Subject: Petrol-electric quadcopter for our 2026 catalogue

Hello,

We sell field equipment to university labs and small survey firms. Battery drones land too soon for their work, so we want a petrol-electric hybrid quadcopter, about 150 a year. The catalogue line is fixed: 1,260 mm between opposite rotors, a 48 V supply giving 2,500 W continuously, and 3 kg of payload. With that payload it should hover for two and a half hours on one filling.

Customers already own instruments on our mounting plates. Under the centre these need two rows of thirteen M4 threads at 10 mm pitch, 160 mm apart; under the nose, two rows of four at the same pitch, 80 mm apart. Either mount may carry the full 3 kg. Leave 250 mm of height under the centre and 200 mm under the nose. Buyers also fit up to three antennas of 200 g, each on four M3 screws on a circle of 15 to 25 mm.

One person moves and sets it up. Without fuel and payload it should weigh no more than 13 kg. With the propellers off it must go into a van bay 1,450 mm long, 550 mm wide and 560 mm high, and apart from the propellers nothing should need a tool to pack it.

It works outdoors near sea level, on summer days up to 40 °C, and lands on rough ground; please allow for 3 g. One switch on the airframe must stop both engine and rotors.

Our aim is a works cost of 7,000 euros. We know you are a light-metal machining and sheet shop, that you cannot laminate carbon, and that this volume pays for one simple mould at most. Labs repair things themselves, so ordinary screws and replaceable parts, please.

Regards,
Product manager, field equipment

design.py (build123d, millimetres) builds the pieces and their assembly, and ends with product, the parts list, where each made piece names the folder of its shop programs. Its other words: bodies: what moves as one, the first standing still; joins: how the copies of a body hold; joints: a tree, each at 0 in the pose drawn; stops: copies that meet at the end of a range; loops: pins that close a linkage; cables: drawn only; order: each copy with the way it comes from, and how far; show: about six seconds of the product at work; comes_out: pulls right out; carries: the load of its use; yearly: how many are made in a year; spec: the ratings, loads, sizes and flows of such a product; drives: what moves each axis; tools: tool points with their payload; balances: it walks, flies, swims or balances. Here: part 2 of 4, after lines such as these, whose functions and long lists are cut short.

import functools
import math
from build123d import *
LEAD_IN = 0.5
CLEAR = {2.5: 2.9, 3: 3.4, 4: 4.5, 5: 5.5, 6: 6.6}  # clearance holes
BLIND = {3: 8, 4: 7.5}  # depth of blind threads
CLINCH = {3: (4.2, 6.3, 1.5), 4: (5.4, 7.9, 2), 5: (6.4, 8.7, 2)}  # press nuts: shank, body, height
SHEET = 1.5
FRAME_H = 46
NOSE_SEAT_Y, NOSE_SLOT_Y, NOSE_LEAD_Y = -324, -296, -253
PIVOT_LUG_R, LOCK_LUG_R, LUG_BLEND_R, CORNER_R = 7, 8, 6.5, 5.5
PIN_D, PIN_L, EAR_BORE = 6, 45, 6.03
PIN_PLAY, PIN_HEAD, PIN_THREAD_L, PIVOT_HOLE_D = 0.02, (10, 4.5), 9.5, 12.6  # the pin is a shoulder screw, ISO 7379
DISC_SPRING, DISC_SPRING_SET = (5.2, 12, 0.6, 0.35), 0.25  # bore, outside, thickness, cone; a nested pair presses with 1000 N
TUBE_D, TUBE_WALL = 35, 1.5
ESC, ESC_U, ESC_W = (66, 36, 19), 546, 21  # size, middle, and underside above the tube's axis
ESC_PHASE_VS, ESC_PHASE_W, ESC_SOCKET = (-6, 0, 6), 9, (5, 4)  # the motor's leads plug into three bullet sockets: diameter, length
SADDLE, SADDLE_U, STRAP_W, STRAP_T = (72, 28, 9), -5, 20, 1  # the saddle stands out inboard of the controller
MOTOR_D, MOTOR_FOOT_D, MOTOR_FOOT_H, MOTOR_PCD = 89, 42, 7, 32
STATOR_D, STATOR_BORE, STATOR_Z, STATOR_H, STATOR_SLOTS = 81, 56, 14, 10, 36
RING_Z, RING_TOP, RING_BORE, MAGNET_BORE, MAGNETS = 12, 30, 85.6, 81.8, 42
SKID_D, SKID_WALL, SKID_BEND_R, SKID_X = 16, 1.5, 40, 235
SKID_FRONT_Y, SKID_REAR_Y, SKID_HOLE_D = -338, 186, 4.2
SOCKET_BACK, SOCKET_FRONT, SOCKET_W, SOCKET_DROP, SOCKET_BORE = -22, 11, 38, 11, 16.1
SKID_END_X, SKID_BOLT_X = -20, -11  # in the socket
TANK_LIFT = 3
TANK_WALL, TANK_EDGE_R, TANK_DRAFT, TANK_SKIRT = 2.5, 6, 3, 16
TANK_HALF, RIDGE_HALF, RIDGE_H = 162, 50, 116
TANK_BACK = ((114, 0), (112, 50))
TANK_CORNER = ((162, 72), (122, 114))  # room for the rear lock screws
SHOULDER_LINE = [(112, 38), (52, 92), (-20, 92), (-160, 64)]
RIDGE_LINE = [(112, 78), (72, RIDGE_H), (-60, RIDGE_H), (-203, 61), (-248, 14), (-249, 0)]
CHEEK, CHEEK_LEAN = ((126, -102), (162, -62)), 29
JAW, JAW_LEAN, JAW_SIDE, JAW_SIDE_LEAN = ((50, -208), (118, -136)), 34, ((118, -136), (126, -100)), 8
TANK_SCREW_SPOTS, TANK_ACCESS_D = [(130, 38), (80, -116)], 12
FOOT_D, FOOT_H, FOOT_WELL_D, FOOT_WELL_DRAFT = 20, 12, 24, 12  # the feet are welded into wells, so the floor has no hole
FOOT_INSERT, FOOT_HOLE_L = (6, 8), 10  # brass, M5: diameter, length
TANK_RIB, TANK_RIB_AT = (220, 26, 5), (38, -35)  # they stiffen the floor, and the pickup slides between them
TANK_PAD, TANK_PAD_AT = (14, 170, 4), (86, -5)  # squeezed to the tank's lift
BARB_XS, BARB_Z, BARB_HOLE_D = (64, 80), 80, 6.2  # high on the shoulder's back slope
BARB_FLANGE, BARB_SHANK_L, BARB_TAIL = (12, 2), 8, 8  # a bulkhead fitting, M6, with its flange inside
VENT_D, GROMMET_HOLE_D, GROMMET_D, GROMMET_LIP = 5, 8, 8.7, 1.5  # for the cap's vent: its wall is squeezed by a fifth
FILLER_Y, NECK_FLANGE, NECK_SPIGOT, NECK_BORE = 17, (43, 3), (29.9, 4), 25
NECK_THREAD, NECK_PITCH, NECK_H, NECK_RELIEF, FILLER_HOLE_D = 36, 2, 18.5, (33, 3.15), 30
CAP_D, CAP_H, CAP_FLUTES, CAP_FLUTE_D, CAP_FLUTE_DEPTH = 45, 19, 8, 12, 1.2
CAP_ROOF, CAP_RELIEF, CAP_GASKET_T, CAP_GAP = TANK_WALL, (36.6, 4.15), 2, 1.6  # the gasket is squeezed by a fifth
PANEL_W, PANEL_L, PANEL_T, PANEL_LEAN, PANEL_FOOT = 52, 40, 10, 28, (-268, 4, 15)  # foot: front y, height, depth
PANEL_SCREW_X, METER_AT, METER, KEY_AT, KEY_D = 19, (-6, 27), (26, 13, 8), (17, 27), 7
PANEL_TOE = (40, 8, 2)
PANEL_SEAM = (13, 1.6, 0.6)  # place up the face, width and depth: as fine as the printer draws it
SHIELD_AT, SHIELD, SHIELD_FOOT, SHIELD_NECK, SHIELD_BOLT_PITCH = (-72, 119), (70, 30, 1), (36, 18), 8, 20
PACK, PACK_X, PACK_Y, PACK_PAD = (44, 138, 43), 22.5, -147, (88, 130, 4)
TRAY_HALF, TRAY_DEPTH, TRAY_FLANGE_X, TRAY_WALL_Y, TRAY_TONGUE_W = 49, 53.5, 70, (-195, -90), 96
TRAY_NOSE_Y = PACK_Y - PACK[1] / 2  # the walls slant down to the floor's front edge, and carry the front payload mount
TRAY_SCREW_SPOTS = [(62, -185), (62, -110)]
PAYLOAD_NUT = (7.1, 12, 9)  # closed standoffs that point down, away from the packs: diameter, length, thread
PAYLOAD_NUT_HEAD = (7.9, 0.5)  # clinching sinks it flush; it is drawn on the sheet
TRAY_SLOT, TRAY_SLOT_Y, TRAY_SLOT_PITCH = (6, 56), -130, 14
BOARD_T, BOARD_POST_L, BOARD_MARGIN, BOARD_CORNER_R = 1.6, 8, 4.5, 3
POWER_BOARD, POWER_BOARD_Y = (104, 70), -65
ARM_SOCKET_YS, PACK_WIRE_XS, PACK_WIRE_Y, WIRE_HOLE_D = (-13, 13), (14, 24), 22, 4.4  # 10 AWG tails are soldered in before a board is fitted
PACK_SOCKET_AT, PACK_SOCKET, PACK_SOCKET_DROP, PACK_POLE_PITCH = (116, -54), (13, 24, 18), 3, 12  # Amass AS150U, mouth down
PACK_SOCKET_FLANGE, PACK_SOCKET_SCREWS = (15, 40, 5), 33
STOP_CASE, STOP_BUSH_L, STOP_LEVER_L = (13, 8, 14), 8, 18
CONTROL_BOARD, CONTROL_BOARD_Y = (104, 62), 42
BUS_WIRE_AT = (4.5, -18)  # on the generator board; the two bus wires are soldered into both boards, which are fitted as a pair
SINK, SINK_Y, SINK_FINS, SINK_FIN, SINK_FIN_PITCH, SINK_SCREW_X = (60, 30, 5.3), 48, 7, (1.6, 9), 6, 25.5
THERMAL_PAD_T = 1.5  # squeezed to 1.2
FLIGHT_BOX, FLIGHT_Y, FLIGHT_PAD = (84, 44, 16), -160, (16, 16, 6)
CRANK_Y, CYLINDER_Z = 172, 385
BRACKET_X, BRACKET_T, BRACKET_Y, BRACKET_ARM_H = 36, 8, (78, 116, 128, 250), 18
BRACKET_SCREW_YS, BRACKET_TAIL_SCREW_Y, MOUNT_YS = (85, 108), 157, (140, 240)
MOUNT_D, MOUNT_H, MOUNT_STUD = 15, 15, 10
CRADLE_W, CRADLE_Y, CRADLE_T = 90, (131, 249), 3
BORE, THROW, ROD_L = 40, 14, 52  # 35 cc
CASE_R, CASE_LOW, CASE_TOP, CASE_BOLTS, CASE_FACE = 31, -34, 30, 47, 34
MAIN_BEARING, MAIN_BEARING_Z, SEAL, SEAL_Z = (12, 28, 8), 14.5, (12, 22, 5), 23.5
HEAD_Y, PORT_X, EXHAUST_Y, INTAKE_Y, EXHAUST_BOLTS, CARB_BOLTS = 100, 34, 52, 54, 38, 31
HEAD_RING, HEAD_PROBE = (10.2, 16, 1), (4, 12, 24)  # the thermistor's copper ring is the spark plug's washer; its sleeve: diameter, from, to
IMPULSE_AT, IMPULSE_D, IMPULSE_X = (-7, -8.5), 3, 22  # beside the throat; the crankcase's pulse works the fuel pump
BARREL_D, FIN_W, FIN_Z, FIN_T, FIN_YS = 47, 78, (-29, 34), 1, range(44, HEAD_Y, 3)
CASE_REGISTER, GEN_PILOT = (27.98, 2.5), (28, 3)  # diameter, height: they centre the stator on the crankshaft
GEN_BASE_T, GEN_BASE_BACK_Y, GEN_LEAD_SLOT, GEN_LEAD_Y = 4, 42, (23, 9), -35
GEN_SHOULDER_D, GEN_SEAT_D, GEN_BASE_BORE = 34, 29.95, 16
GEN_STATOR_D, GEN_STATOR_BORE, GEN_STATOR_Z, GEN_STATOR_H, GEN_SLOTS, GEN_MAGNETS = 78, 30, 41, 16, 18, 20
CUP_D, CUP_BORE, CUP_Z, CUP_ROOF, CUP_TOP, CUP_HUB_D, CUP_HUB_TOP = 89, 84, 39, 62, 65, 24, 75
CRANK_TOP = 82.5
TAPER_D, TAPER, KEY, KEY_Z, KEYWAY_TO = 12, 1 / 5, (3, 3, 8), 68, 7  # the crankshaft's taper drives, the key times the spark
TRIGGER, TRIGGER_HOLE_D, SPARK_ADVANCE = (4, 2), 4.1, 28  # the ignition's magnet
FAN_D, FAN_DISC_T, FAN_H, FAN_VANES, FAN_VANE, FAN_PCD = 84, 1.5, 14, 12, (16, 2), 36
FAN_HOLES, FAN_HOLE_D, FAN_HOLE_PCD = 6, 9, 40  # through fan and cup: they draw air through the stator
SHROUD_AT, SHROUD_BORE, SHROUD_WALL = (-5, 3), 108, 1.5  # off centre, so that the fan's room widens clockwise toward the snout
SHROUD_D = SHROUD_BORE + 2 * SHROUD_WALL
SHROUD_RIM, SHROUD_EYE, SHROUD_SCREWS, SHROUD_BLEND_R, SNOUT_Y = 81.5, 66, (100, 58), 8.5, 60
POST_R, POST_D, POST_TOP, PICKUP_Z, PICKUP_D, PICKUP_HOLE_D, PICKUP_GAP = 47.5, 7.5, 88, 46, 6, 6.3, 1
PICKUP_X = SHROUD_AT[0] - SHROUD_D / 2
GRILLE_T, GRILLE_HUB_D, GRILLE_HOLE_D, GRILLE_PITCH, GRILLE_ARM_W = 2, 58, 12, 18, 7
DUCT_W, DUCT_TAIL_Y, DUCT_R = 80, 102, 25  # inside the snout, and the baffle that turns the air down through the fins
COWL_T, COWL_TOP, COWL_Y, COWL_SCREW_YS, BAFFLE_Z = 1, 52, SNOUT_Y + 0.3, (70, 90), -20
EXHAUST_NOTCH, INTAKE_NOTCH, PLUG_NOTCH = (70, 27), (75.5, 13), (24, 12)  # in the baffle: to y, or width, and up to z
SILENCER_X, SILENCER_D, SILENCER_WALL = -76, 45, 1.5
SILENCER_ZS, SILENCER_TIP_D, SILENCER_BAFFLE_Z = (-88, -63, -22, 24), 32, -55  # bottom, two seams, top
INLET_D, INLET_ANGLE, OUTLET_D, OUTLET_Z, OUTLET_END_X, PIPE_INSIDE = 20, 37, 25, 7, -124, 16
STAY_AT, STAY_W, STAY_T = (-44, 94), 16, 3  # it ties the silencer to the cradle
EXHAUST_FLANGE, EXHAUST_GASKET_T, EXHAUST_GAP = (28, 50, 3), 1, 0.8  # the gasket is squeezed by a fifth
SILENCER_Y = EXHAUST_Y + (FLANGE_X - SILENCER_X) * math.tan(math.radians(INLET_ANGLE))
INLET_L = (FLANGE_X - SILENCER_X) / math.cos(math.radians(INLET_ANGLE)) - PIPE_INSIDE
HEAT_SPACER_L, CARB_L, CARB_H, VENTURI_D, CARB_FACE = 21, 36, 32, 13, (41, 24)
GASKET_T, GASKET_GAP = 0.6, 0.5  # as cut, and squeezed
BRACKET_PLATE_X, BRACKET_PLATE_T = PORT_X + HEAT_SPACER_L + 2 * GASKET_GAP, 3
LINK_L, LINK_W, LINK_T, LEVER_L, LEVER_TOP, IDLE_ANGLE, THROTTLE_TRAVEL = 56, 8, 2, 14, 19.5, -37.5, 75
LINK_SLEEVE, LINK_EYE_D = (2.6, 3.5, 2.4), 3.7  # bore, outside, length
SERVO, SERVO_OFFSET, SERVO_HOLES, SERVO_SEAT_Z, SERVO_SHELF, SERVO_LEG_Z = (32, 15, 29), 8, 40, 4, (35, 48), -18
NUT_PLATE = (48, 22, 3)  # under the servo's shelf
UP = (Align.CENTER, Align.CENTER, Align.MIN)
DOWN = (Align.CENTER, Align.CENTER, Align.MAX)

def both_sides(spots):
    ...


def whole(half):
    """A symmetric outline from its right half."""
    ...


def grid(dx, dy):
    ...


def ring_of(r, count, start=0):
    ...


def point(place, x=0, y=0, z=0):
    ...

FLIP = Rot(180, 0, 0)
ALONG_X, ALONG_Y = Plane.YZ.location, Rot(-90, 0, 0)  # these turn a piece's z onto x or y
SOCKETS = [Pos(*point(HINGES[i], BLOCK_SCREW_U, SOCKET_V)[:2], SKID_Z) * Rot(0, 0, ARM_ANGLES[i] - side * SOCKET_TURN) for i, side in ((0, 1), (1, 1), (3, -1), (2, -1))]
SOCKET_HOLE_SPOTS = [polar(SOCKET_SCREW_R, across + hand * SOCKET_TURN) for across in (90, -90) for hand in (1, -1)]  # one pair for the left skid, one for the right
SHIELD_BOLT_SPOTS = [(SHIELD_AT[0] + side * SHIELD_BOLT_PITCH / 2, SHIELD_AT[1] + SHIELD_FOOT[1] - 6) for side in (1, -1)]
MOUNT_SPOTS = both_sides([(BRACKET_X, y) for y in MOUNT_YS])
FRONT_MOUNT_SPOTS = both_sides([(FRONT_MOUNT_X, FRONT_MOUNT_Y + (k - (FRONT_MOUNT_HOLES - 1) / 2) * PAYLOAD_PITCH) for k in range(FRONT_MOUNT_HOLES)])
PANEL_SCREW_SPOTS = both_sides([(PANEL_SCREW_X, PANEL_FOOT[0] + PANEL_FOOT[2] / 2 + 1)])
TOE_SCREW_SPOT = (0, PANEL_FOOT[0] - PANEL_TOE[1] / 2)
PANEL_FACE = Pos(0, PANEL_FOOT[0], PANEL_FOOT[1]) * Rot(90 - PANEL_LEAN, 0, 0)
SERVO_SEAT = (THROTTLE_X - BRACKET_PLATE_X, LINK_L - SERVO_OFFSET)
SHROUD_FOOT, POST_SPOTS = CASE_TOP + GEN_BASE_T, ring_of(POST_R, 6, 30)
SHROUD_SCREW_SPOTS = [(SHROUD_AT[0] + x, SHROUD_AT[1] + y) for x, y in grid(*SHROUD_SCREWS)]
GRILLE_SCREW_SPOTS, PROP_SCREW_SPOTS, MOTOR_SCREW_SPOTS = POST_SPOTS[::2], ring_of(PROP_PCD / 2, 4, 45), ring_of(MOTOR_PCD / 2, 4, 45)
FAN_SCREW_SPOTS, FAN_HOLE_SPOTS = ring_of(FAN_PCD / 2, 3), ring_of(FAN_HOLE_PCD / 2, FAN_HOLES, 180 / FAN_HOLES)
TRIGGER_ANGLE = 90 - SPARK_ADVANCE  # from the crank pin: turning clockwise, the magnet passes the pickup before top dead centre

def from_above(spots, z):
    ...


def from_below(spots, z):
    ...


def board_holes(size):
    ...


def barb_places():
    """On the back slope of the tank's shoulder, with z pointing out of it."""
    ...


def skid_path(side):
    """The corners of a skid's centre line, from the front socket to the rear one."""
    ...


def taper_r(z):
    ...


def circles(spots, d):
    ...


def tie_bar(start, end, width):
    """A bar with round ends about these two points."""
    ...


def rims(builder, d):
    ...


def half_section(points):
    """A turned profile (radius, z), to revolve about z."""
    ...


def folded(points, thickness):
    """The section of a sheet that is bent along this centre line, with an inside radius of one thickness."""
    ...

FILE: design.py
# ================================================================ skids
def skid(side):
    corners = skid_path(side)
    with BuildPart() as loop:
        with BuildLine() as path:
            FilletPolyline(*corners, radius=SKID_BEND_R)
        with BuildSketch(Plane(origin=corners[0], z_dir=Vector(corners[1]) - Vector(corners[0]))):
            Circle(SKID_D / 2)
            Circle(SKID_D / 2 - SKID_WALL, mode=Mode.SUBTRACT)
        sweep(path=path.wire())
        with Locations(*[socket * Pos(SKID_BOLT_X, 0) * ALONG_Y for socket in (SOCKETS[:2] if side > 0 else SOCKETS[2:])]):
            Cylinder(SKID_HOLE_D / 2, SKID_D + 2, mode=Mode.SUBTRACT)
    return loop.part


def make_left_skid():
    return skid(1)


def make_right_skid():
    return skid(-1)


def socket_outline():
    with BuildSketch(mode=Mode.PRIVATE) as sketch:
        RectangleRounded(SOCKET_W, 2 * SOCKET_DROP, 1)
    return sketch.sketch


def make_skid_socket():
    with BuildPart() as socket:
        extrude(Plane.YZ.offset(SOCKET_BACK) * socket_outline(), SOCKET_FRONT - SOCKET_BACK)
        with Locations(Plane.YZ.offset(SOCKET_FRONT)):
            CounterSinkHole(SOCKET_BORE / 2, SOCKET_BORE / 2 + LEAD_IN, SOCKET_FRONT - SKID_END_X, 90)
        with Locations(*SOCKET_HOLE_SPOTS):
            Hole(CLEAR[4] / 2)
        with Locations(Pos(SKID_BOLT_X, SOCKET_W / 2, 0) * ALONG_Y):
            CounterBoreHole(2, CLEAR[4] / 2, SOCKET_W / 2)
    return socket.part


# ================================================================ tank and nose
def slope(a, b):
    """A facet that runs across the tank through two points (y, z); its outside lies to the right of a to b."""
    return Plane(origin=(0, *a), z_dir=(0, b[1] - a[1], a[0] - b[0]))


def flank(a, b, lean=TANK_DRAFT, z=0):
    """A facet that rises from the line a to b (x, y) at height z, leaning in."""
    out = Vector(b[1] - a[1], a[0] - b[0]).normalized()
    return Plane(origin=(*a, z), z_dir=out + Vector(0, 0, math.tan(math.radians(lean))))


def faceted(slopes, flanks):
    with BuildPart(mode=Mode.PRIVATE) as block:
        Box(600, 600, 150, align=UP)
        for facet in slopes:
            split(bisect_by=facet, keep=Keep.BOTTOM)
        for facet in flanks:
            for side in (1, -1):
                (x, y, z), (nx, ny, nz) = facet.origin, facet.z_dir
                split(bisect_by=Plane(origin=(side * x, y, z), z_dir=(side * nx, ny, nz)), keep=Keep.BOTTOM)
    return block.part


@functools.cache
def tank_skin():
    back = slope(*TANK_BACK)
    roof = [slope(a, b) for a, b in zip(SHOULDER_LINE, SHOULDER_LINE[1:])]
    crest = [slope(a, b) for a, b in zip(RIDGE_LINE, RIDGE_LINE[1:])]
    with BuildPart(mode=Mode.PRIVATE) as skin:
        add(faceted([back, *roof, slope((-150, 50), (-152, 0))], [flank((TANK_HALF, 0), (TANK_HALF, 1)), flank(*TANK_CORNER), flank(*CHEEK), flank(*CHEEK, CHEEK_LEAN, TANK_SKIRT)]))
        add(faceted([slope((-20, 0), (-20, 50)), *roof, slope((-190, 60), (-225, 0))], [flank(*JAW_SIDE, JAW_SIDE_LEAN), flank(*JAW), flank(*JAW, JAW_LEAN, TANK_SKIRT)]))
        add(faceted([back, *crest], [flank((RIDGE_HALF, 0), (RIDGE_HALF, 1))]))
        fillet(skin.edges(), TANK_EDGE_R)
        with BuildSketch():
            with Locations(*both_sides([TANK_RIB_AT])):
                SlotOverall(*TANK_RIB[:2], rotation=90)
        extrude(amount=TANK_RIB[2], taper=40, mode=Mode.SUBTRACT)
        extrude(circles(both_sides(TANK_SCREW_SPOTS), FOOT_WELL_D), FOOT_H - TANK_LIFT, taper=FOOT_WELL_DRAFT, mode=Mode.SUBTRACT)
        fillet(rims(skin, FOOT_WELL_D), TANK_EDGE_R)
    return skin.part


def make_tank():
    with BuildPart() as tank:
        add(tank_skin())
        add(offset(tank_skin(), -TANK_WALL, mode=Mode.PRIVATE), mode=Mode.SUBTRACT)
        with Locations((0, FILLER_Y, RIDGE_H)):
            Hole(FILLER_HOLE_D / 2, 2 * TANK_WALL)
        with Locations(*barb_places()):
            Hole(BARB_HOLE_D / 2, 2 * TANK_WALL)
    return tank.part


def foot_profile():
    r = FOOT_D / 2
    return [(0, FOOT_H), (r - LEAD_IN, FOOT_H), (r, FOOT_H - LEAD_IN), (r, 0), (0, 0)]


def make_tank_foot():
    with BuildPart() as foot:
        revolve(half_section(foot_profile()), Axis.Z)
        with Locations(FLIP):
            Hole(FOOT_INSERT[0] / 2, FOOT_HOLE_L)
    return foot.part


def neck_profile():
    (flange, seat), (spigot, deep), (relief, width), r = NECK_FLANGE, NECK_SPIGOT, NECK_RELIEF, NECK_THREAD / 2
    return [(NECK_BORE / 2, -deep), (spigot / 2 - 0.5, -deep), (spigot / 2, 0.5 - deep), (spigot / 2, 0), (flange / 2, 0), (flange / 2, seat), (relief / 2, seat),
            (relief / 2, seat + width), (r, seat + width), (r, NECK_H - 1.3), (r - 1.3, NECK_H), (NECK_BORE / 2, NECK_H)]


def make_filler_neck():
    with BuildPart() as neck:
        revolve(half_section(neck_profile()), Axis.Z)
    return neck.part


def cap_flutes():
    return ring_of((CAP_D + CAP_FLUTE_D) / 2 - CAP_FLUTE_DEPTH, CAP_FLUTES)


def cap_profile():
    (relief, width), r, roof = CAP_RELIEF, NECK_THREAD / 2, CAP_H - CAP_ROOF
    return [(r, 0), (CAP_D / 2, 0), (CAP_D / 2, CAP_H - 2), (CAP_D / 2 - 2, CAP_H), (GROMMET_HOLE_D / 2, CAP_H), (GROMMET_HOLE_D / 2, roof), (relief / 2, roof),
            (relief / 2, roof - width), (r, roof - width)]


def make_filler_cap():
    with BuildPart() as cap:
        revolve(half_section(cap_profile()), Axis.Z)
        extrude(circles(cap_flutes(), CAP_FLUTE_D), CAP_H, mode=Mode.SUBTRACT)
    return cap.part


def make_cap_gasket():
    with BuildPart() as gasket:
        Cylinder(NECK_THREAD / 2 - 0.2, CAP_GASKET_T, align=UP)
        Hole(NECK_BORE / 2 - 1)
    return gasket.part


def foam_pad(length, width, thickness):
    with BuildPart() as pad:
        with BuildSketch():
            RectangleRounded(length, width, 3)
        extrude(amount=thickness)
    return pad.part


def make_tank_pad():
    return foam_pad(*TANK_PAD)


def make_pack_pad():
    return foam_pad(*PACK_PAD)


def make_damping_pad():
    return foam_pad(*FLIGHT_PAD)


def make_nose_panel():
    front, _, depth = PANEL_FOOT
    with BuildPart() as panel:
        with BuildSketch(Plane.YZ):
            rim = [point(PANEL_FACE, 0, y, z)[1:] for y, z in ((PANEL_L, -PANEL_T), (PANEL_L, 0), (0, 0))]
            knee = rim[0][1] - (rim[0][0] - front - depth) / math.tan(math.radians(PANEL_LEAN))
            Polygon((front, 0), (front + depth, 0), (front + depth, knee), *rim, align=None)
        extrude(amount=PANEL_W / 2, both=True)
        with Locations(TOE_SCREW_SPOT):
            Box(*PANEL_TOE, align=UP)
            Hole(CLEAR[3] / 2)
        with Locations(PANEL_FACE * Pos(0, PANEL_SEAM[0])):
            Box(PANEL_W, *PANEL_SEAM[1:], align=DOWN, mode=Mode.SUBTRACT)
        with Locations(PANEL_FACE * Pos(*METER_AT)):
            Box(METER[0] + 0.4, METER[1] + 0.4, PANEL_T, align=DOWN, mode=Mode.SUBTRACT)
        with Locations(PANEL_FACE * Pos(*KEY_AT)):
            Hole(KEY_D / 2 + 0.2, PANEL_T)
        with Locations((0, NOSE_LEAD_Y, 0)):
            Box(9, 9, 24, align=UP, mode=Mode.SUBTRACT)  # way for the leads
        with Locations(PANEL_FACE * Pos(0, KEY_AT[1], -PANEL_T)):
            Box(KEY_AT[0], 12, 5, align=(Align.MIN, Align.MAX, Align.MIN), mode=Mode.SUBTRACT)
        with Locations(*[Pos(x, y) * FLIP for x, y in PANEL_SCREW_SPOTS]):
            Hole(1.15, 9)
    return panel.part


def make_heat_shield():
    (width, height, t), (foot_w, foot_l) = SHIELD, SHIELD_FOOT
    with BuildPart() as shield:
        extrude(Plane.YZ * folded([(foot_l, t / 2), (t / 2, t / 2), (t / 2, height)], t), foot_w / 2, both=True)
        with BuildSketch(Plane.XZ):
            with Locations((0, height)):
                RectangleRounded(width, height - SHIELD_NECK, 4, align=(Align.CENTER, Align.MAX))
        extrude(amount=-t)
        with Locations(*[(x - SHIELD_AT[0], y - SHIELD_AT[1]) for x, y in SHIELD_BOLT_SPOTS]):
            Hole(CLEAR[3] / 2)
    return shield.part


# ================================================================ batteries and electronics
def tray_floor_holes():
    with BuildSketch(mode=Mode.PRIVATE) as sketch:
        add(circles(FRONT_MOUNT_SPOTS, PAYLOAD_NUT[0]))
        with Locations((0, TRAY_SLOT_Y)):
            with GridLocations(TRAY_SLOT_PITCH, 0, 5, 1):
                SlotOverall(TRAY_SLOT[1], TRAY_SLOT[0], rotation=90)
    return sketch.sketch


def tray_floor():
    with BuildSketch(mode=Mode.PRIVATE) as sketch:
        with Locations((0, PACK_Y)):
            RectangleRounded(TRAY_TONGUE_W, PACK[1], 4)
        with Locations(*both_sides([(TRAY_HALF, TRAY_WALL_Y[1] + SHEET)])):
            SlotOverall(10, 2 * SHEET, mode=Mode.SUBTRACT)  # bend reliefs
    return sketch.sketch


def make_battery_tray():
    wall, top = TRAY_HALF + SHEET / 2, TRAY_DEPTH - SHEET / 2
    half = [(wall, SHEET / 2), (wall, top), (TRAY_FLANGE_X, top)]
    with BuildPart() as tray:
        extrude(Plane.XZ.offset(-TRAY_WALL_Y[1]) * folded([*[(-x, z) for x, z in half[::-1]], *half], SHEET), TRAY_WALL_Y[1] - TRAY_NOSE_Y, dir=(0, -1, 0))
        with BuildSketch(Plane.YZ):
            Polygon((TRAY_NOSE_Y, 2 * SHEET), (TRAY_WALL_Y[0], TRAY_DEPTH - 2 * SHEET), (TRAY_WALL_Y[0], TRAY_DEPTH), (TRAY_NOSE_Y, TRAY_DEPTH), align=None)
        extrude(amount=TRAY_FLANGE_X, both=True, mode=Mode.SUBTRACT)
        with BuildSketch():
            add(tray_floor())
            with Locations(*both_sides([(TRAY_HALF + 5 - SHEET, (TRAY_NOSE_Y + TRAY_WALL_Y[1]) / 2)])):
                Rectangle(10, TRAY_WALL_Y[1] - TRAY_NOSE_Y, mode=Mode.SUBTRACT)
        extrude(amount=SHEET)
        extrude(tray_floor_holes(), SHEET, mode=Mode.SUBTRACT)
        with Locations(*both_sides(TRAY_SCREW_SPOTS)):
            Hole(CLEAR[4] / 2)
    return tray.part


def bare_board(size, wire_spots):
    with BuildPart() as board:
        with BuildSketch():
            RectangleRounded(*size, BOARD_CORNER_R)
            add(circles(board_holes(size), 3.2), mode=Mode.SUBTRACT)
            add(circles(both_sides(wire_spots), WIRE_HOLE_D), mode=Mode.SUBTRACT)
        extrude(amount=BOARD_T)
    return board.part


def make_power_board():
    return bare_board(POWER_BOARD, [(x, PACK_WIRE_Y) for x in (BUS_WIRE_AT[0], *PACK_WIRE_XS)])


def make_generator_board():
    return bare_board(CONTROL_BOARD, [BUS_WIRE_AT])


def make_heat_sink():
    with BuildPart() as sink:
        Box(*SINK, align=UP)
        with GridLocations(SINK_FIN_PITCH, 0, SINK_FINS, 1):
            Box(SINK_FIN[0], SINK[1], SINK_FIN[1], align=DOWN)
        with Locations(*both_sides([(SINK_SCREW_X, 0)])):
            Hole(1.5)
    return sink.part


def make_thermal_pad():
    return foam_pad(2 * SINK_SCREW_X - 5, SINK[1] - 2, THERMAL_PAD_T)


# ================================================================ power unit
def bracket_profile():
    """Seen from the side: y, and z above the lower plate."""
    front, shoulder, knee, tail = BRACKET_Y
    with BuildSketch(mode=Mode.PRIVATE) as sketch:
        Polygon((front, 0), (tail, 0), (tail, BRACKET_ARM_H), (knee, BRACKET_ARM_H), (shoulder, FRAME_H), (front, FRAME_H), align=None)
        fillet(sketch.vertices().filter_by_position(Axis.X, knee - 1, knee + 1), CORNER_R)
        with Locations(((front + shoulder) / 2, FRAME_H / 2)):
            RectangleRounded(28, 20, CORNER_R, mode=Mode.SUBTRACT)
        with Locations(((BRACKET_TAIL_SCREW_Y + MOUNT_YS[1]) / 2, BRACKET_ARM_H / 2)):
            SlotOverall(68, 10, mode=Mode.SUBTRACT)
    return sketch.sketch


def make_engine_bracket():
    with BuildPart() as bracket:
        extrude(Plane.YZ * bracket_profile(), BRACKET_T / 2, both=True)
        with Locations(*[(0, y, FRAME_H) for y in BRACKET_SCREW_YS], *[Pos(0, y) * FLIP for y in (*BRACKET_SCREW_YS, BRACKET_TAIL_SCREW_Y)]):
            Hole(2, BLIND[4])
        with Locations(*[(0, y) for y in MOUNT_YS]):
            Hole(CLEAR[4] / 2)
    return bracket.part


def make_engine_cradle():
    with BuildPart() as cradle:
        with BuildSketch():
            with Locations((0, sum(CRADLE_Y) / 2 - CRANK_Y)):
                RectangleRounded(CRADLE_W, CRADLE_Y[1] - CRADLE_Y[0], 8)
            add(tie_bar((-BRACKET_X, MOUNT_YS[1] - CRANK_Y), STAY_AT, STAY_W))
            add(circles([STAY_AT], CLINCH[4][0]), mode=Mode.SUBTRACT)
            Circle(20, mode=Mode.SUBTRACT)
            with Locations((0, 50)):
                RectangleRounded(56, 36, 8, mode=Mode.SUBTRACT)
            add(circles(grid(CASE_BOLTS, CASE_BOLTS), CLEAR[5]), mode=Mode.SUBTRACT)
            add(circles([(x, y - CRANK_Y) for x, y in MOUNT_SPOTS], CLEAR[4]), mode=Mode.SUBTRACT)
        extrude(amount=-CRADLE_T)
    return cradle.part


def shroud_outline(snout=False):
    """The shroud's wall with its four lugs; low down, the snout reaches aft."""
    with BuildSketch(mode=Mode.PRIVATE) as sketch:
        add(circles([SHROUD_AT], SHROUD_D))
        add(circles(SHROUD_SCREW_SPOTS, POST_D))
        if snout:
            Rectangle(DUCT_W + 2 * SHROUD_WALL, SNOUT_Y, align=(Align.CENTER, Align.MIN))
        offset(amount=SHROUD_BLEND_R, kind=Kind.INTERSECTION)
        offset(amount=-SHROUD_BLEND_R)
    return sketch.sketch


def generator_base_plan():
    """It closes the shroud's foot, and ends where the cylinder's fins begin."""
    with BuildSketch(mode=Mode.PRIVATE) as sketch:
        add(shroud_outline(snout=True))
        split(bisect_by=Plane.XZ.offset(-GEN_BASE_BACK_Y))
    return sketch.sketch


def generator_base_profile():
    """The column that carries the stator, from the deck up."""
    top = GEN_STATOR_Z + GEN_STATOR_H
    return [(0, SHROUD_FOOT), (GEN_SHOULDER_D / 2, SHROUD_FOOT), (GEN_SHOULDER_D / 2, GEN_STATOR_Z), (GEN_SEAT_D / 2, GEN_STATOR_Z), (GEN_SEAT_D / 2, top - 0.5),
            (GEN_SEAT_D / 2 - 0.5, top), (0, top)]


def generator_pilot_profile():
    r, deep = GEN_PILOT[0] / 2, CASE_TOP + GEN_PILOT[1]
    return [(0, CASE_TOP), (r + LEAD_IN, CASE_TOP), (r, CASE_TOP + LEAD_IN), (r, deep), (0, deep)]


def make_generator_base():
    with BuildPart() as base:
        with BuildSketch(Plane.XY.offset(CASE_TOP)):
            add(generator_base_plan())
            add(circles(grid(CASE_BOLTS, CASE_BOLTS), CLEAR[5]), mode=Mode.SUBTRACT)
            add(circles(SHROUD_SCREW_SPOTS, CLEAR[3]), mode=Mode.SUBTRACT)
            with Locations((0, GEN_LEAD_Y)):
                SlotOverall(*GEN_LEAD_SLOT, mode=Mode.SUBTRACT)
        extrude(amount=GEN_BASE_T)
        revolve(half_section(generator_base_profile()), Axis.Z)
        revolve(half_section(generator_pilot_profile()), Axis.Z, mode=Mode.SUBTRACT)
        Hole(GEN_BASE_BORE / 2)
    return base.part


def cup_profile():
    return [(CUP_BORE / 2 + 0.5, CUP_Z), (CUP_D / 2, CUP_Z), (CUP_D / 2, CUP_TOP - 1), (CUP_D / 2 - 1, CUP_TOP), (CUP_HUB_D / 2, CUP_TOP), (CUP_HUB_D / 2, CUP_HUB_TOP - 0.5),
            (CUP_HUB_D / 2 - 0.5, CUP_HUB_TOP), (taper_r(CUP_HUB_TOP), CUP_HUB_TOP), (TAPER_D / 2, CUP_ROOF), (CUP_BORE / 2, CUP_ROOF), (CUP_BORE / 2, CUP_Z + 0.5)]


def fan_holes(screw_d):
    with BuildSketch(mode=Mode.PRIVATE) as sketch:
        add(circles(FAN_SCREW_SPOTS, screw_d))
        add(circles(FAN_HOLE_SPOTS, FAN_HOLE_D))
    return sketch.sketch


def make_generator_cup():
    with BuildPart() as cup:
        revolve(half_section(cup_profile()), Axis.Z)
        Box(KEYWAY_TO, KEY[0], CUP_HUB_TOP, align=(Align.MIN, Align.CENTER, Align.MIN), mode=Mode.SUBTRACT)
        extrude(fan_holes(3), CUP_TOP, mode=Mode.SUBTRACT)
        with Locations(Rot(0, 0, TRIGGER_ANGLE) * Pos(CUP_D / 2, 0, PICKUP_Z) * ALONG_X):
            Hole(TRIGGER_HOLE_D / 2, 4)
    return cup.part


def fan_vanes():
    with BuildSketch(mode=Mode.PRIVATE) as sketch:
        with PolarLocations((FAN_D - FAN_VANE[0]) / 2 - 0.5, FAN_VANES, 180 / FAN_VANES):
            SlotOverall(*FAN_VANE)
    return sketch.sketch


def make_cooling_fan():
    with BuildPart() as fan:
        with BuildSketch():
            Circle(FAN_D / 2)
            Circle(CUP_HUB_D / 2 + 0.1, mode=Mode.SUBTRACT)
            add(fan_holes(CLEAR[3]), mode=Mode.SUBTRACT)
        extrude(amount=FAN_DISC_T)
        extrude(fan_vanes(), FAN_H)
    return fan.part

def make_fan_shroud():
    with BuildPart() as shroud:
        extrude(Plane.XY.offset(SHROUD_FOOT) * shroud_outline(snout=True), COWL_TOP - SHROUD_FOOT)
        extrude(Plane.XY.offset(COWL_TOP) * shroud_outline(), SHROUD_RIM - COWL_TOP)
        extrude(Plane.XY.offset(SHROUD_RIM) * circles(POST_SPOTS, POST_D), POST_TOP - SHROUD_RIM)
        with Locations((*SHROUD_AT, SHROUD_FOOT)):
            Cylinder(SHROUD_BORE / 2, SHROUD_RIM - SHROUD_WALL - SHROUD_FOOT, align=UP, mode=Mode.SUBTRACT)
        with Locations((0, 0, SHROUD_FOOT)):
            Box(DUCT_W, SNOUT_Y, COWL_TOP - SHROUD_WALL - SHROUD_FOOT, align=(Align.CENTER, Align.MIN, Align.MIN), mode=Mode.SUBTRACT)
        Hole(SHROUD_EYE / 2)
        with Locations(*from_above(GRILLE_SCREW_SPOTS, POST_TOP)):
            Hole(1.5, POST_TOP - SHROUD_RIM + SHROUD_WALL)
        with Locations(*from_below(SHROUD_SCREW_SPOTS, SHROUD_FOOT)):
            Hole(1.5, BLIND[3])
        with Locations(Pos(PICKUP_X, 0, PICKUP_Z) * Rot(0, -90, 0)):
            Hole(PICKUP_HOLE_D / 2, 8)
    return shroud.part


def make_fan_grille():
    with BuildPart() as grille:
        with BuildSketch() as plan:
            RegularPolygon(GRILLE_HUB_D / 2 + 1, 6)
            with PolarLocations(POST_R / 2, 6, 30):
                SlotCenterToCenter(POST_R, GRILLE_ARM_W)
            fillet(plan.vertices().filter_by(lambda p: math.hypot(p.X, p.Y) < GRILLE_HUB_D / 2 + 2), 4)
            add(circles([(0, 0), *ring_of(GRILLE_PITCH, 6)], GRILLE_HOLE_D), mode=Mode.SUBTRACT)
            add(circles(GRILLE_SCREW_SPOTS, CLEAR[3]), mode=Mode.SUBTRACT)
        extrude(amount=GRILLE_T)
    return grille.part


def duct_plan(grow, front):
    """The room round the cylinder, seen from above."""
    with BuildSketch(mode=Mode.PRIVATE) as sketch:
        with Locations((0, front)):
            Rectangle(DUCT_W + 2 * grow, DUCT_TAIL_Y + grow - front, align=(Align.CENTER, Align.MIN))
        fillet(sketch.vertices().group_by(Axis.Y)[-1], DUCT_R + grow)
    return sketch.sketch


def port_room():
    """What fins and baffle leave free for the exhaust flange and the heat spacer."""
    with BuildPart(mode=Mode.PRIVATE) as room:
        for x, corner, outward in ((-PORT_X, EXHAUST_NOTCH, Align.MAX), (PORT_X, INTAKE_NOTCH, Align.MIN)):
            with Locations((x, *corner)):
                Box(DUCT_W, DUCT_W, DUCT_W, align=(outward, Align.MAX, Align.MAX))
    return room.part


def make_cylinder_cowl():
    with BuildPart() as cowl:
        with BuildSketch(Plane.XY.offset(COWL_TOP - COWL_T)):
            add(duct_plan(COWL_T, COWL_Y))
            add(circles([(0, y) for y in COWL_SCREW_YS], CLEAR[4]), mode=Mode.SUBTRACT)
        extrude(amount=COWL_T)
    return cowl.part


def make_cylinder_baffle():
    with BuildPart() as baffle:
        with BuildSketch(Plane.XY.offset(BAFFLE_Z)):
            add(duct_plan(COWL_T, COWL_Y))
            add(duct_plan(0, COWL_Y), mode=Mode.SUBTRACT)
        extrude(amount=COWL_TOP - COWL_T - BAFFLE_Z)
        add(port_room(), mode=Mode.SUBTRACT)
        with Locations((0, DUCT_TAIL_Y, PLUG_NOTCH[1])):
            Box(PLUG_NOTCH[0], 4 * COWL_T, DUCT_W, align=DOWN, mode=Mode.SUBTRACT)
    return baffle.part


def silencer_cone_profile():
    low, seam, r, tip, wall = *SILENCER_ZS[:2], SILENCER_D / 2, SILENCER_TIP_D / 2, SILENCER_WALL
    return [(0, low), (tip, low), (r, seam - 5), (r, seam), (r - wall, seam), (r - wall, seam - 5), (tip - 1, low + wall), (0, low + wall)]


def make_silencer_cone():
    with BuildPart() as cone:
        revolve(half_section(silencer_cone_profile()), Axis.Z)
    return cone.part


def make_silencer_barrel():
    with BuildPart() as barrel:
        with Locations((0, 0, SILENCER_ZS[1])):
            Cylinder(SILENCER_D / 2, SILENCER_ZS[2] - SILENCER_ZS[1], align=UP)
        Hole(SILENCER_D / 2 - SILENCER_WALL)
    return barrel.part


def silencer_top_profile():
    seam, top, r, wall = *SILENCER_ZS[2:], SILENCER_D / 2, SILENCER_WALL
    return [(r - wall, seam), (r, seam), (r, top - 1), (r - 1, top), (0, top), (0, top - wall), (r - wall, top - wall)]


def make_silencer_top():
    with BuildPart() as can:
        revolve(half_section(silencer_top_profile()), Axis.Z)
        for angle, z, d in ((-INLET_ANGLE, 0, INLET_D), (180, OUTLET_Z, OUTLET_D)):
            with Locations(Rot(0, 0, angle) * Pos(SILENCER_D / 2, 0, z) * ALONG_X):
                Hole(d / 2, SILENCER_D / 2)
    return can.part


def make_silencer_baffle():
    """It stands between the two pipes: the gas goes down one side of it and up the other."""
    with BuildPart() as baffle:
        Box(SILENCER_D - 2 * SILENCER_WALL - 0.1, SILENCER_ZS[3] - SILENCER_WALL - SILENCER_BAFFLE_Z, SILENCER_WALL, align=(Align.CENTER, Align.MIN, Align.CENTER))
    return baffle.part


def make_silencer_stay():
    with BuildPart() as stay:
        with BuildSketch():
            add(tie_bar(STAY_AT, (SILENCER_X, SILENCER_Y), STAY_W))
            add(circles([(SILENCER_X, SILENCER_Y)], SILENCER_D), mode=Mode.SUBTRACT)
            add(circles([STAY_AT], CLEAR[4]), mode=Mode.SUBTRACT)
        extrude(amount=STAY_T)
    return stay.part


def pipe(d, length):
    with BuildPart(mode=Mode.PRIVATE) as stub:
        Cylinder(d / 2, length, align=UP)
        Hole(d / 2 - SILENCER_WALL)
    return stub.part


def make_inlet_pipe():
    with BuildPart() as stub:
        add(pipe(INLET_D, INLET_L + INLET_D))
        split(bisect_by=Plane(Pos(0, 0, INLET_L) * Rot(0, INLET_ANGLE, 0)), keep=Keep.BOTTOM)
    return stub.part


def make_outlet_pipe():
    return pipe(OUTLET_D, SILENCER_X - PIPE_INSIDE - OUTLET_END_X)


def exhaust_face():
    with BuildSketch(mode=Mode.PRIVATE) as sketch:
        RectangleRounded(*EXHAUST_FLANGE[:2], 8)
        Circle(INLET_D / 2 - SILENCER_WALL, mode=Mode.SUBTRACT)
        add(circles([(0, side * EXHAUST_BOLTS / 2) for side in (1, -1)], CLEAR[5]), mode=Mode.SUBTRACT)
    return sketch.sketch


def make_exhaust_flange():
    with BuildPart() as flange:
        extrude(exhaust_face(), EXHAUST_FLANGE[2])
    return flange.part


def carb_holes(impulse=True):
    """A diaphragm carburettor of the Walbro WT pattern: a 13 throat between two M5 at 31 centres, and the fuel pump's impulse hole."""
    with BuildSketch(mode=Mode.PRIVATE) as sketch:
        Circle(VENTURI_D / 2)
        add(circles(both_sides([(CARB_BOLTS / 2, 0)]), CLEAR[5]))
        if impulse:
            add(circles([IMPULSE_AT], IMPULSE_D))
    return sketch.sketch


def carb_face(impulse=True):
    with BuildSketch(mode=Mode.PRIVATE) as sketch:
        RectangleRounded(*CARB_FACE, 4)
        add(carb_holes(impulse), mode=Mode.SUBTRACT)
    return sketch.sketch


def make_intake_gasket():
    with BuildPart() as gasket:
        extrude(carb_face(), GASKET_T)
    return gasket.part


def servo_bracket_leg():
    """The upright leg, seen along x: the carburettor's face, a round relief, and the web under the servo's shelf."""
    front, back, web_top = SERVO_SEAT[1] - SERVO_SHELF[1] / 2, SERVO_SEAT[1] + SERVO_SHELF[1] / 2, SERVO_SEAT_Z - 2 * BRACKET_PLATE_T
    half, top = CARB_FACE[0] / 2, CARB_FACE[1] / 2
    with BuildSketch(mode=Mode.PRIVATE) as sketch:
        Polygon((-half, SERVO_LEG_Z), (back, SERVO_LEG_Z), (back, web_top), (half, web_top), (half, top), (-half, top), align=None)
        fillet(sketch.vertices().group_by(Axis.Y)[0] + sketch.vertices().group_by(Axis.Y)[-1], 4)
        add(circles([((half + front) / 2, web_top)], front - half), mode=Mode.SUBTRACT)
        add(carb_holes(), mode=Mode.SUBTRACT)
    return sketch.sketch


def servo_window(screw_d):
    with BuildSketch(mode=Mode.PRIVATE) as sketch:
        Rectangle(SERVO[0] + 0.6, SERVO[1] + 0.6)
        add(circles(both_sides([(SERVO_HOLES / 2, 0)]), screw_d))
    return sketch.sketch


def make_servo_bracket():
    t, shelf = BRACKET_PLATE_T, SERVO_SEAT_Z - BRACKET_PLATE_T / 2
    with BuildPart() as bracket:
        extrude(Plane.YZ * servo_bracket_leg(), t)
        bend = folded([(t / 2, SERVO_LEG_Z / 2), (t / 2, shelf), (SERVO_SHELF[0], shelf)], t)
        extrude(Plane.XZ.offset(-SERVO_SEAT[1]) * bend, SERVO_SHELF[1] / 2, both=True)
        extrude(Pos(SERVO_SEAT) * Rot(0, 0, 90) * servo_window(CLEAR[2.5]), SERVO_SEAT_Z, mode=Mode.SUBTRACT)
    return bracket.part


def make_nut_plate():
    with BuildPart() as plate:
        with BuildSketch():
            RectangleRounded(*NUT_PLATE[:2], 3)
            add(servo_window(2.5), mode=Mode.SUBTRACT)
        extrude(amount=-NUT_PLATE[2])
    return plate.part


def make_throttle_link():
    with BuildPart() as link:
        with BuildSketch():
            with Locations((0, LINK_L / 2)):
                SlotCenterToCenter(LINK_L, LINK_W, rotation=90)
            add(circles([(0, 0), (0, LINK_L)], LINK_EYE_D), mode=Mode.SUBTRACT)
        extrude(amount=LINK_T)
    return link.part


# ================================================================ standard parts
def hexagon(across_flats, z=0):
    with BuildSketch(Plane.XY.offset(z), mode=Mode.PRIVATE) as sketch:
        RegularPolygon(across_flats / 2, 6, major_radius=False)
    return sketch.sketch


def ring(bore, outside, height, z=0):
    with BuildPart(mode=Mode.PRIVATE) as part:
        with Locations((0, 0, z)):
            Cylinder(outside / 2, height, align=UP)
        Hole(bore / 2)
    return part.part


def button_screw(d, length):
    """ISO 7380."""
    r, high, key = {2.5: (2.35, 1.4, 1.5), 3: (2.85, 1.65, 2), 4: (3.8, 2.2, 2.5), 5: (4.75, 2.75, 3)}[d]
    with BuildPart() as screw:
        revolve(half_section([(0, -length), (0.38 * d, -length), (d / 2, 0.12 * d - length), (d / 2, 0), (r, 0), (r, 0.15 * high), (0.9 * r, 0.4 * high), (0.45 * r, high), (0, high)]), Axis.Z)
        extrude(hexagon(key, 0.4 * high), high, mode=Mode.SUBTRACT)
    return screw.part


def cap_screw(d, length):
    """ISO 4762."""
    head, key = {3: (5.5, 2.5), 4: (7, 3), 5: (8.5, 4)}[d]
    with BuildPart() as screw:
        Cylinder(head / 2, d, align=UP)
        Cylinder(d / 2, length, align=DOWN)
        extrude(hexagon(key, 0.45 * d), d, mode=Mode.SUBTRACT)
    return screw.part


def make_tapping_screw():
    with BuildPart() as screw:
        revolve(half_section([(0, -9.5), (0.3, -9.5), (1.45, -7.2), (1.45, 0), (2.75, 0), (2.75, 1.4), (1.8, 2.4), (0, 2.4)]), Axis.Z)
    return screw.part


def lock_nut(d):
    """ISO 10511."""
    flats, body, high = {2.5: (5, 2, 3.5), 3: (5.5, 2.4, 4), 4: (7, 3.2, 5), 5: (8, 4.7, 6.2)}[d]
    with BuildPart() as nut:
        extrude(hexagon(flats), body)
        Cylinder(0.45 * flats, high, align=UP)
        Hole(d / 2)
    return nut.part


def plain_nut(d, flats, high):
    with BuildPart() as nut:
        extrude(hexagon(flats), high)
        Hole(d / 2)
    return nut.part


def press_nut(d):
    shank, body, high = CLINCH[d]
    with BuildPart() as nut:
        Cylinder(body / 2, high, align=UP)
        Cylinder(shank / 2, 0.9, align=DOWN)
        Hole(d / 2)
    return nut.part


def make_pivot_pin():
    with BuildPart() as pin:
        Cylinder((PIN_D - PIN_PLAY) / 2, PIN_L, align=DOWN)
        chamfer(pin.edges().sort_by(Axis.Z)[0], 0.3)
        Cylinder(2.5, PIN_L + PIN_THREAD_L, align=DOWN)
        Cylinder(PIN_HEAD[0] / 2, PIN_HEAD[1], align=UP)
        extrude(hexagon(3, 2), PIN_HEAD[1], mode=Mode.SUBTRACT)
    return pin.part


def make_pivot_spring():
    """A disc spring at its free height."""
    bore, outside, t, cone = DISC_SPRING
    with BuildPart() as spring:
        revolve(half_section([(bore / 2, cone), (outside / 2, 0), (outside / 2, t), (bore / 2, cone + t)]), Axis.Z)
    return spring.part


def make_payload_nut():
    d, length, deep = PAYLOAD_NUT
    with BuildPart() as nut:
        Cylinder(d / 2, length, align=UP)
        extrude(Plane.XY.offset(length) * circles([(0, 0)], PAYLOAD_NUT_HEAD[0]), PAYLOAD_NUT_HEAD[1])
        with Locations(FLIP):
            Hole(2, deep)
    return nut.part


def make_stop_switch():
    with BuildPart() as switch:
        Box(*STOP_CASE, align=DOWN)
        Cylinder(3, STOP_BUSH_L, align=UP)
        Cylinder(1.6, STOP_LEVER_L, align=UP)
    return switch.part


def inner_ring(size, shoulder):
    return ring(size[0], shoulder, size[2])


def outer_ring(size, shoulder):
    """With balls and shields, which stand back from the faces."""
    _, outside, width = size
    with BuildPart() as outer:
        add(ring(outside - (shoulder - size[0]), outside, width))
        add(ring(shoulder + 0.1, outside - 1, width - 0.6, 0.3))
    return outer.part


# ================================================================ bought units
def wound_stator(bore, outside, height, slots, coil_w, overhang):
    """Laminations with a coil round each tooth."""
    yoke, shoe = bore / 2 + 4, outside / 2 - 1
    with BuildPart() as stator:
        with BuildSketch():
            Circle(outside / 2)
            Circle(shoe, mode=Mode.SUBTRACT)
            with PolarLocations(outside / 2, slots, 180 / slots):
                Rectangle(4, 1.2, mode=Mode.SUBTRACT)
            Circle(yoke)
            Circle(bore / 2, mode=Mode.SUBTRACT)
        extrude(amount=height)
        with Locations((0, 0, height / 2)):
            with PolarLocations((yoke + shoe) / 2, slots):
                Box(shoe - yoke + 0.6, coil_w, height + 2 * overhang)
    return stator.part


def magnet_ring(bore, back, outside, z, top, magnet_z, magnet_h, count):
    """A steel sleeve lined with magnets."""
    with BuildPart() as rotor:
        add(ring(back, outside, top - z, z))
        with Locations((0, 0, magnet_z)):
            with PolarLocations(bore / 2, count):
                Box((back - bore) / 2 + 0.1, 0.8 * math.pi * bore / count, magnet_h, align=(Align.MIN, Align.CENTER, Align.MIN))
    return rotor.part


def make_motor_stator():
    return wound_stator(STATOR_BORE, STATOR_D, STATOR_H, STATOR_SLOTS, 4.8, 2.5)


def make_motor_rotor():
    return magnet_ring(MAGNET_BORE, RING_BORE, MOTOR_D, RING_Z, RING_TOP, STATOR_Z, STATOR_H, MAGNETS)


def make_generator_stator():
    return wound_stator(GEN_STATOR_BORE, GEN_STATOR_D, GEN_STATOR_H, GEN_SLOTS, 5.8, 3)


def make_generator_magnets():
    return magnet_ring(GEN_STATOR_D + 1, CUP_BORE - 1.2, CUP_BORE - 0.05, GEN_STATOR_Z - 1, CUP_ROOF, GEN_STATOR_Z, GEN_STATOR_H, GEN_MAGNETS)


def case(size, edge=2):
    with BuildPart() as box:
        Box(*size, align=UP)
        fillet(box.edges().filter_by(Axis.Z), edge)
        chamfer(box.edges().group_by(Axis.Z)[-1], edge / 2)
    return box.part


def make_speed_controller():
    with BuildPart() as unit:
        add(case(ESC))
        with Locations(*[Pos(ESC[0] / 2, v, ESC_PHASE_W) * ALONG_X for v in ESC_PHASE_VS]):
            Cylinder(ESC_SOCKET[0] / 2, ESC_SOCKET[1], align=UP)
    return unit.part


def make_pack_socket():
    with BuildPart() as socket:
        with BuildSketch(Plane.XY.offset(-PACK_SOCKET_DROP)):
            RectangleRounded(*PACK_SOCKET[:2], 3)
        extrude(amount=PACK_SOCKET[2])
        with BuildSketch():
            RectangleRounded(*PACK_SOCKET_FLANGE[:2], 3)
            add(circles([(0, end * PACK_SOCKET_SCREWS / 2) for end in (1, -1)], 3), mode=Mode.SUBTRACT)
        extrude(amount=PACK_SOCKET_FLANGE[2])
    return socket.part


def make_flight_controller():
    with BuildPart() as unit:
        add(case(FLIGHT_BOX, 4))
        with Locations((0, 0, FLIGHT_BOX[2])):
            Box(36, 36, 10, align=UP)  # the heated, damped sensor block
    return unit.part


def make_controller_strap():
    half, top = ESC[1] / 2, ESC_W + ESC[2]
    with BuildPart() as strap:
        with BuildSketch(Plane.YZ):
            for grow, mode in ((STRAP_T, Mode.ADD), (0, Mode.SUBTRACT)):
                with BuildSketch(mode=Mode.PRIVATE) as loop:
                    Circle(TUBE_D / 2 + grow)
                    Polygon(*whole([(TUBE_D / 2 + grow, 0), (half + grow, ESC_W), (half + grow, top - 1 + grow / 2), (half - 1 + grow / 2, top + grow)]), align=None)
                add(loop.sketch, mode=mode)
        extrude(amount=STRAP_W / 2, both=True)
    return strap.part


def make_pack_strap():
    high = SHEET + PACK_PAD[2] + PACK[2]
    with BuildPart() as strap:
        with BuildSketch(Plane.YZ):
            with Locations((0, high / 2)):
                RectangleRounded(PACK[1] + 2 * STRAP_T, high + 2 * STRAP_T, STRAP_T)
                Rectangle(PACK[1], high, mode=Mode.SUBTRACT)
        extrude(amount=STRAP_W / 2, both=True)
    return strap.part


def make_tube_plug():
    r = TUBE_D / 2 - TUBE_WALL
    with BuildPart() as plug:
        revolve(half_section([(0, 0), (r - 2, 0), (r - 2, -10), (r - 0.5, -10), (r + 0.4, -9), (r + 0.4, 0), (TUBE_D / 2, 0), (TUBE_D / 2, 1.5), (r, 2.5), (0, 2.5)]), Axis.Z)
    return plug.part


def grommet(bore, waist, wall, lip):
    """For a wall that lies below z = 0."""
    r = waist / 2
    with BuildPart() as part:
        revolve(half_section([(bore / 2, lip), (r + lip, lip), (r + lip, 0), (r, 0), (r, -wall), (r + 0.7, -wall), (r, -wall - lip), (bore / 2, -wall - lip)]), Axis.Z)
    return part.part


def make_exhaust_gasket():
    with BuildPart() as gasket:
        extrude(exhaust_face(), EXHAUST_GASKET_T)
    return gasket.part


def make_trigger_magnet():
    with BuildPart() as magnet:
        Cylinder(TRIGGER[0] / 2, TRIGGER[1], align=UP)
    return magnet.part


def make_fuel_barb():
    """z = 0 is the flange's sealing face."""
    (flange, thick), shank = BARB_FLANGE, BARB_SHANK_L
    tail = [(1.8, 0), (1.8, BARB_TAIL - 3), (2.2, BARB_TAIL - 3), (1.8, BARB_TAIL), (1, BARB_TAIL)]
    with BuildPart() as barb:
        revolve(half_section([*[(r, -thick - z) for r, z in tail[::-1]], (flange / 2, -thick), (flange / 2, 0), (3, 0), (3, shank), *[(r, shank + z) for r, z in tail]]), Axis.Z)
    return barb.part


def make_fuel_pickup():
    with BuildPart() as pickup:
        Cylinder(9, 14, align=UP)
        Cylinder(2, 20, align=UP)
    return pickup.part


def make_cap_vent():
    with BuildPart() as vent:
        Cylinder(5, 1.5, align=UP)
        Cylinder(VENT_D / 2, 8, align=DOWN)
        Hole(0.6)
    return vent.part


def make_voltmeter():
    with BuildPart() as meter:
        Box(METER[0] + 2, METER[1] + 2, 1, align=UP)
        Box(*METER, align=DOWN)
    return meter.part


def make_start_key():
    with BuildPart() as key:
        Cylinder(KEY_D / 2 + 1, 1, align=UP)
        Cylinder(KEY_D / 2 - 1, 2, align=UP)
        Cylinder(KEY_D / 2, 8, align=DOWN)
    return key.part


def make_engine_mount():
    with BuildPart() as mount:
        Cylinder(MOUNT_D / 2, MOUNT_H, align=UP)
        Cylinder(2, MOUNT_H + MOUNT_STUD, align=UP)
        Cylinder(2, 8.5, align=UP, mode=Mode.SUBTRACT)
    return mount.part


def crankcase_half(high):
    """Drawn upward from the split; the lower half is turned over about the cylinder's axis."""
    with BuildPart(mode=Mode.PRIVATE) as half:
        with BuildSketch():
            Circle(CASE_R)
            add(circles(grid(CASE_BOLTS, CASE_BOLTS), 11))
        extrude(amount=high)
        Box(52, CASE_FACE, 26, align=(Align.CENTER, Align.MIN, Align.MIN))
        Cylinder(26.5, MAIN_BEARING_Z - 0.5, align=UP, mode=Mode.SUBTRACT)
        Cylinder(MAIN_BEARING[1] / 2, MAIN_BEARING_Z + MAIN_BEARING[2], align=UP, mode=Mode.SUBTRACT)
        Cylinder(SEAL[1] / 2, high, align=UP, mode=Mode.SUBTRACT)
        with Locations(Pos(0, CASE_FACE, 0) * ALONG_Y):
            Hole(BORE / 2 + 0.5, 16)
        with Locations(*[(x, y, high) for x, y in grid(CASE_BOLTS, CASE_BOLTS)]):
            Hole(2.5, 12)
    return half.part


def impulse_way():
    """Drilled from the intake's face to the crankcase."""
    with BuildPart(mode=Mode.PRIVATE) as passage:
        with Locations((IMPULSE_X, INTAKE_Y + IMPULSE_AT[0], IMPULSE_AT[1])):
            with Locations(Pos(-IMPULSE_D / 2, 0, 0) * ALONG_X):
                Cylinder(IMPULSE_D / 2, PORT_X, align=UP)
            with Locations(ALONG_Y):
                Cylinder(IMPULSE_D / 2 - 0.25, INTAKE_Y + IMPULSE_AT[0], align=DOWN)
    return passage.part


def make_lower_crankcase():
    with BuildPart() as half:
        add(crankcase_half(-CASE_LOW))
        add(Rot(0, 180, 0) * impulse_way(), mode=Mode.SUBTRACT)
    return half.part


def make_upper_crankcase():
    with BuildPart() as half:
        add(crankcase_half(CASE_TOP))
        add(ring(SEAL[1], *CASE_REGISTER, CASE_TOP))
    return half.part


def make_cylinder():
    deck = THROW + ROD_L + 18
    with BuildPart() as cylinder:
        with BuildSketch(*[Plane.XZ.offset(-y) for y in FIN_YS]) as fin:
            with Locations((0, FIN_Z[0])):
                Rectangle(FIN_W, FIN_Z[1] - FIN_Z[0], align=(Align.CENTER, Align.MIN))
            fillet(fin.vertices().group_by(Axis.Y)[0], 14)
            fillet(fin.vertices().group_by(Axis.Y)[-1], 4)
        extrude(amount=-FIN_T)
        extrude(duct_plan((FIN_W - DUCT_W) / 2, 0), COWL_TOP, both=True, mode=Mode.INTERSECT)
        add(port_room(), mode=Mode.SUBTRACT)
        with Locations(ALONG_Y):
            with Locations((0, 0, CASE_FACE)):
                Box(52, 52, 6, align=UP)
                Cylinder(BARREL_D / 2, HEAD_Y - CASE_FACE - 7, align=UP)
                Cylinder(10, HEAD_Y - CASE_FACE, align=UP)
        with Locations((-PORT_X, EXHAUST_Y, 0)):
            Box(14, 22, EXHAUST_FLANGE[1], align=(Align.MIN, Align.CENTER, Align.CENTER))
        with Locations((PORT_X, INTAKE_Y, 0)):
            Box(14, CARB_FACE[0] - 1, CARB_FACE[1], align=(Align.MAX, Align.CENTER, Align.CENTER))
        extrude(circles([(0, y) for y in COWL_SCREW_YS], 10), COWL_TOP - COWL_T)
        with Locations(Pos(0, deck, 0) * ALONG_Y):
            Cylinder(BORE / 2, deck, align=DOWN, mode=Mode.SUBTRACT)
            Cone(BORE / 2 - 6, 7, 6, align=UP, mode=Mode.SUBTRACT)
            Cylinder(5, HEAD_Y, align=UP, mode=Mode.SUBTRACT)  # spark plug seat, M10 x 1
        with Locations(Pos(-PORT_X, EXHAUST_Y, 0) * Rot(0, -90, 0)):
            Hole(INLET_D / 2 - SILENCER_WALL, PORT_X)
            with Locations(*both_sides([(EXHAUST_BOLTS / 2, 0)])):
                Hole(2.5, 12)
        with Locations(Pos(PORT_X, INTAKE_Y, 0) * ALONG_X):
            Hole(VENTURI_D / 2, PORT_X)
            with Locations(*both_sides([(CARB_BOLTS / 2, 0)])):
                Hole(2.5, 12)
        with Locations(*[(0, y, COWL_TOP - COWL_T) for y in COWL_SCREW_YS]):
            Hole(2, 10)
        add(impulse_way(), mode=Mode.SUBTRACT)
    return cylinder.part


def make_crankshaft():
    with BuildPart() as crank:
        with BuildSketch(mode=Mode.PRIVATE) as web:
            Circle(25)
            with Locations((3, 11), (3, -41)):
                Rectangle(30, 30, align=Align.MIN, mode=Mode.SUBTRACT)  # what is left opposite the pin is the counterweight
        for side in (1, -1):
            extrude(Plane.XY.offset(side * 5.2) * web.sketch, side * 8)
        with Locations((THROW, 0)):
            Cylinder(5, 12)
        with Locations((0, 0, 13), Pos(0, 0, -13) * FLIP):
            Cylinder(8.5, MAIN_BEARING_Z - 13, align=UP)
            Cylinder(MAIN_BEARING[0] / 2, CASE_TOP - 13, align=UP)
        with Locations((0, 0, CASE_TOP)):
            Cylinder(MAIN_BEARING[0] / 2, CUP_ROOF - CASE_TOP, align=UP)
            Cylinder(4, CRANK_TOP - CASE_TOP, align=UP)
        with Locations((0, 0, CUP_ROOF)):
            Cone(TAPER_D / 2, taper_r(CUP_HUB_TOP - 1.5), CUP_HUB_TOP - 1.5 - CUP_ROOF, align=UP)
        with Locations((KEYWAY_TO - 0.2 - KEY[1], 0, KEY_Z)):
            Box(KEY[1], KEY[0], KEY[2], align=(Align.MIN, Align.CENTER, Align.CENTER), mode=Mode.SUBTRACT)
    return crank.part


def make_key():
    with BuildPart() as key:
        Box(*KEY, align=(Align.MIN, Align.CENTER, Align.CENTER))
    return key.part


def make_connecting_rod():
    with BuildPart() as rod:
        with BuildSketch():
            add(circles([(0, 0)], 20))
            add(circles([(0, ROD_L)], 16))
        extrude(amount=5, both=True)
        Box(9, ROD_L, 5, align=(Align.CENTER, Align.MIN, Align.CENTER))
        with Locations((0, 0)):
            Hole(7)
        with Locations((0, ROD_L)):
            Hole(6)
    return rod.part


def make_piston():
    with BuildPart() as piston:
        with Locations(Pos(0, -11, 0) * ALONG_Y):
            Cylinder(BORE / 2 - 0.04, 28, align=UP)
            Cylinder(BORE / 2 - 2.5, 22, align=UP, mode=Mode.SUBTRACT)
        with Locations((0, 0, 5.2), Pos(0, 0, -5.2) * FLIP):
            Cylinder(7, BORE / 2 - 7, align=UP)
        Hole(4.5)
        add(Pos(0, 12.5, 0) * ALONG_Y * ring(BORE - 3.2, BORE, 1.5), mode=Mode.SUBTRACT)
    return piston.part


def make_spark_plug():
    with BuildPart() as plug:
        Cylinder(5, 10, align=DOWN)
        extrude(hexagon(16), 8)
        Cylinder(4.5, 28, align=UP)
        Cylinder(2, 34, align=UP)
    return plug.part


def make_head_thermistor():
    (bore, outside, t), (d, start, end) = HEAD_RING, HEAD_PROBE
    with BuildPart() as sensor:
        with BuildSketch():
            Circle(outside / 2)
            Rectangle(d, end, align=(Align.CENTER, Align.MAX))
            Circle(bore / 2, mode=Mode.SUBTRACT)
        extrude(amount=t)
        with Locations(Pos(0, -end, d / 2 + t / 2) * ALONG_Y):
            Cylinder(d / 2, end - start, align=UP)
    return sensor.part


def make_plug_cap():
    with BuildPart() as cap:
        with Locations((0, 0, 12)):
            Cylinder(8, 26, align=UP)
        with Locations(Pos(0, 0, 31) * Rot(90, 0, 0) * Pos(0, 0, 3)):
            Cylinder(5, 13, align=UP)
        Cylinder(4.38, 28, align=UP, mode=Mode.SUBTRACT)
        Cylinder(2, 34, align=UP, mode=Mode.SUBTRACT)
    return cap.part


def make_ignition_pickup():
    with BuildPart() as pickup:
        Cylinder(PICKUP_D / 2, -PICKUP_X - CUP_D / 2 - PICKUP_GAP, align=DOWN)
        Cylinder(PICKUP_D / 2 + 1.5, 5, align=UP)
    return pickup.part


def make_heat_spacer():
    with BuildPart() as spacer:
        extrude(Plane.YZ * carb_face(), HEAT_SPACER_L)
    return spacer.part


def make_carburettor():
    with BuildPart() as body:
        extrude(Plane.YZ * carb_face(impulse=False), CARB_L / 2, both=True)
        extrude(Plane.YZ.offset(-CARB_L / 2) * circles([IMPULSE_AT], IMPULSE_D), CARB_L / 4, mode=Mode.SUBTRACT)  # to the pump's diaphragm
        with Locations((0, 0, CARB_H / 2 - 5), Pos(0, 0, 5 - CARB_H / 2) * FLIP):
            Box(28, 28, 5, align=UP)  # pump and metering covers
        with Locations((0, 0, -CARB_H / 2)):
            Cylinder(8, 3, align=DOWN)
            with Locations((0, 0, -3)):
                Sphere(7)  # primer
        with Locations(*[Pos(x, -CARB_BOLTS / 2 - 5, z) * Rot(90, 0, 0) for x, z in ((-8, -6), (8, -6), (-4, 6), (4, 6))]):
            Cylinder(2, 9, align=UP)  # two hose barbs, two mixture screws
        with Locations((0, 0, -9)):
            Cylinder(2.55, CARB_H, align=UP, mode=Mode.SUBTRACT)
    return body.part
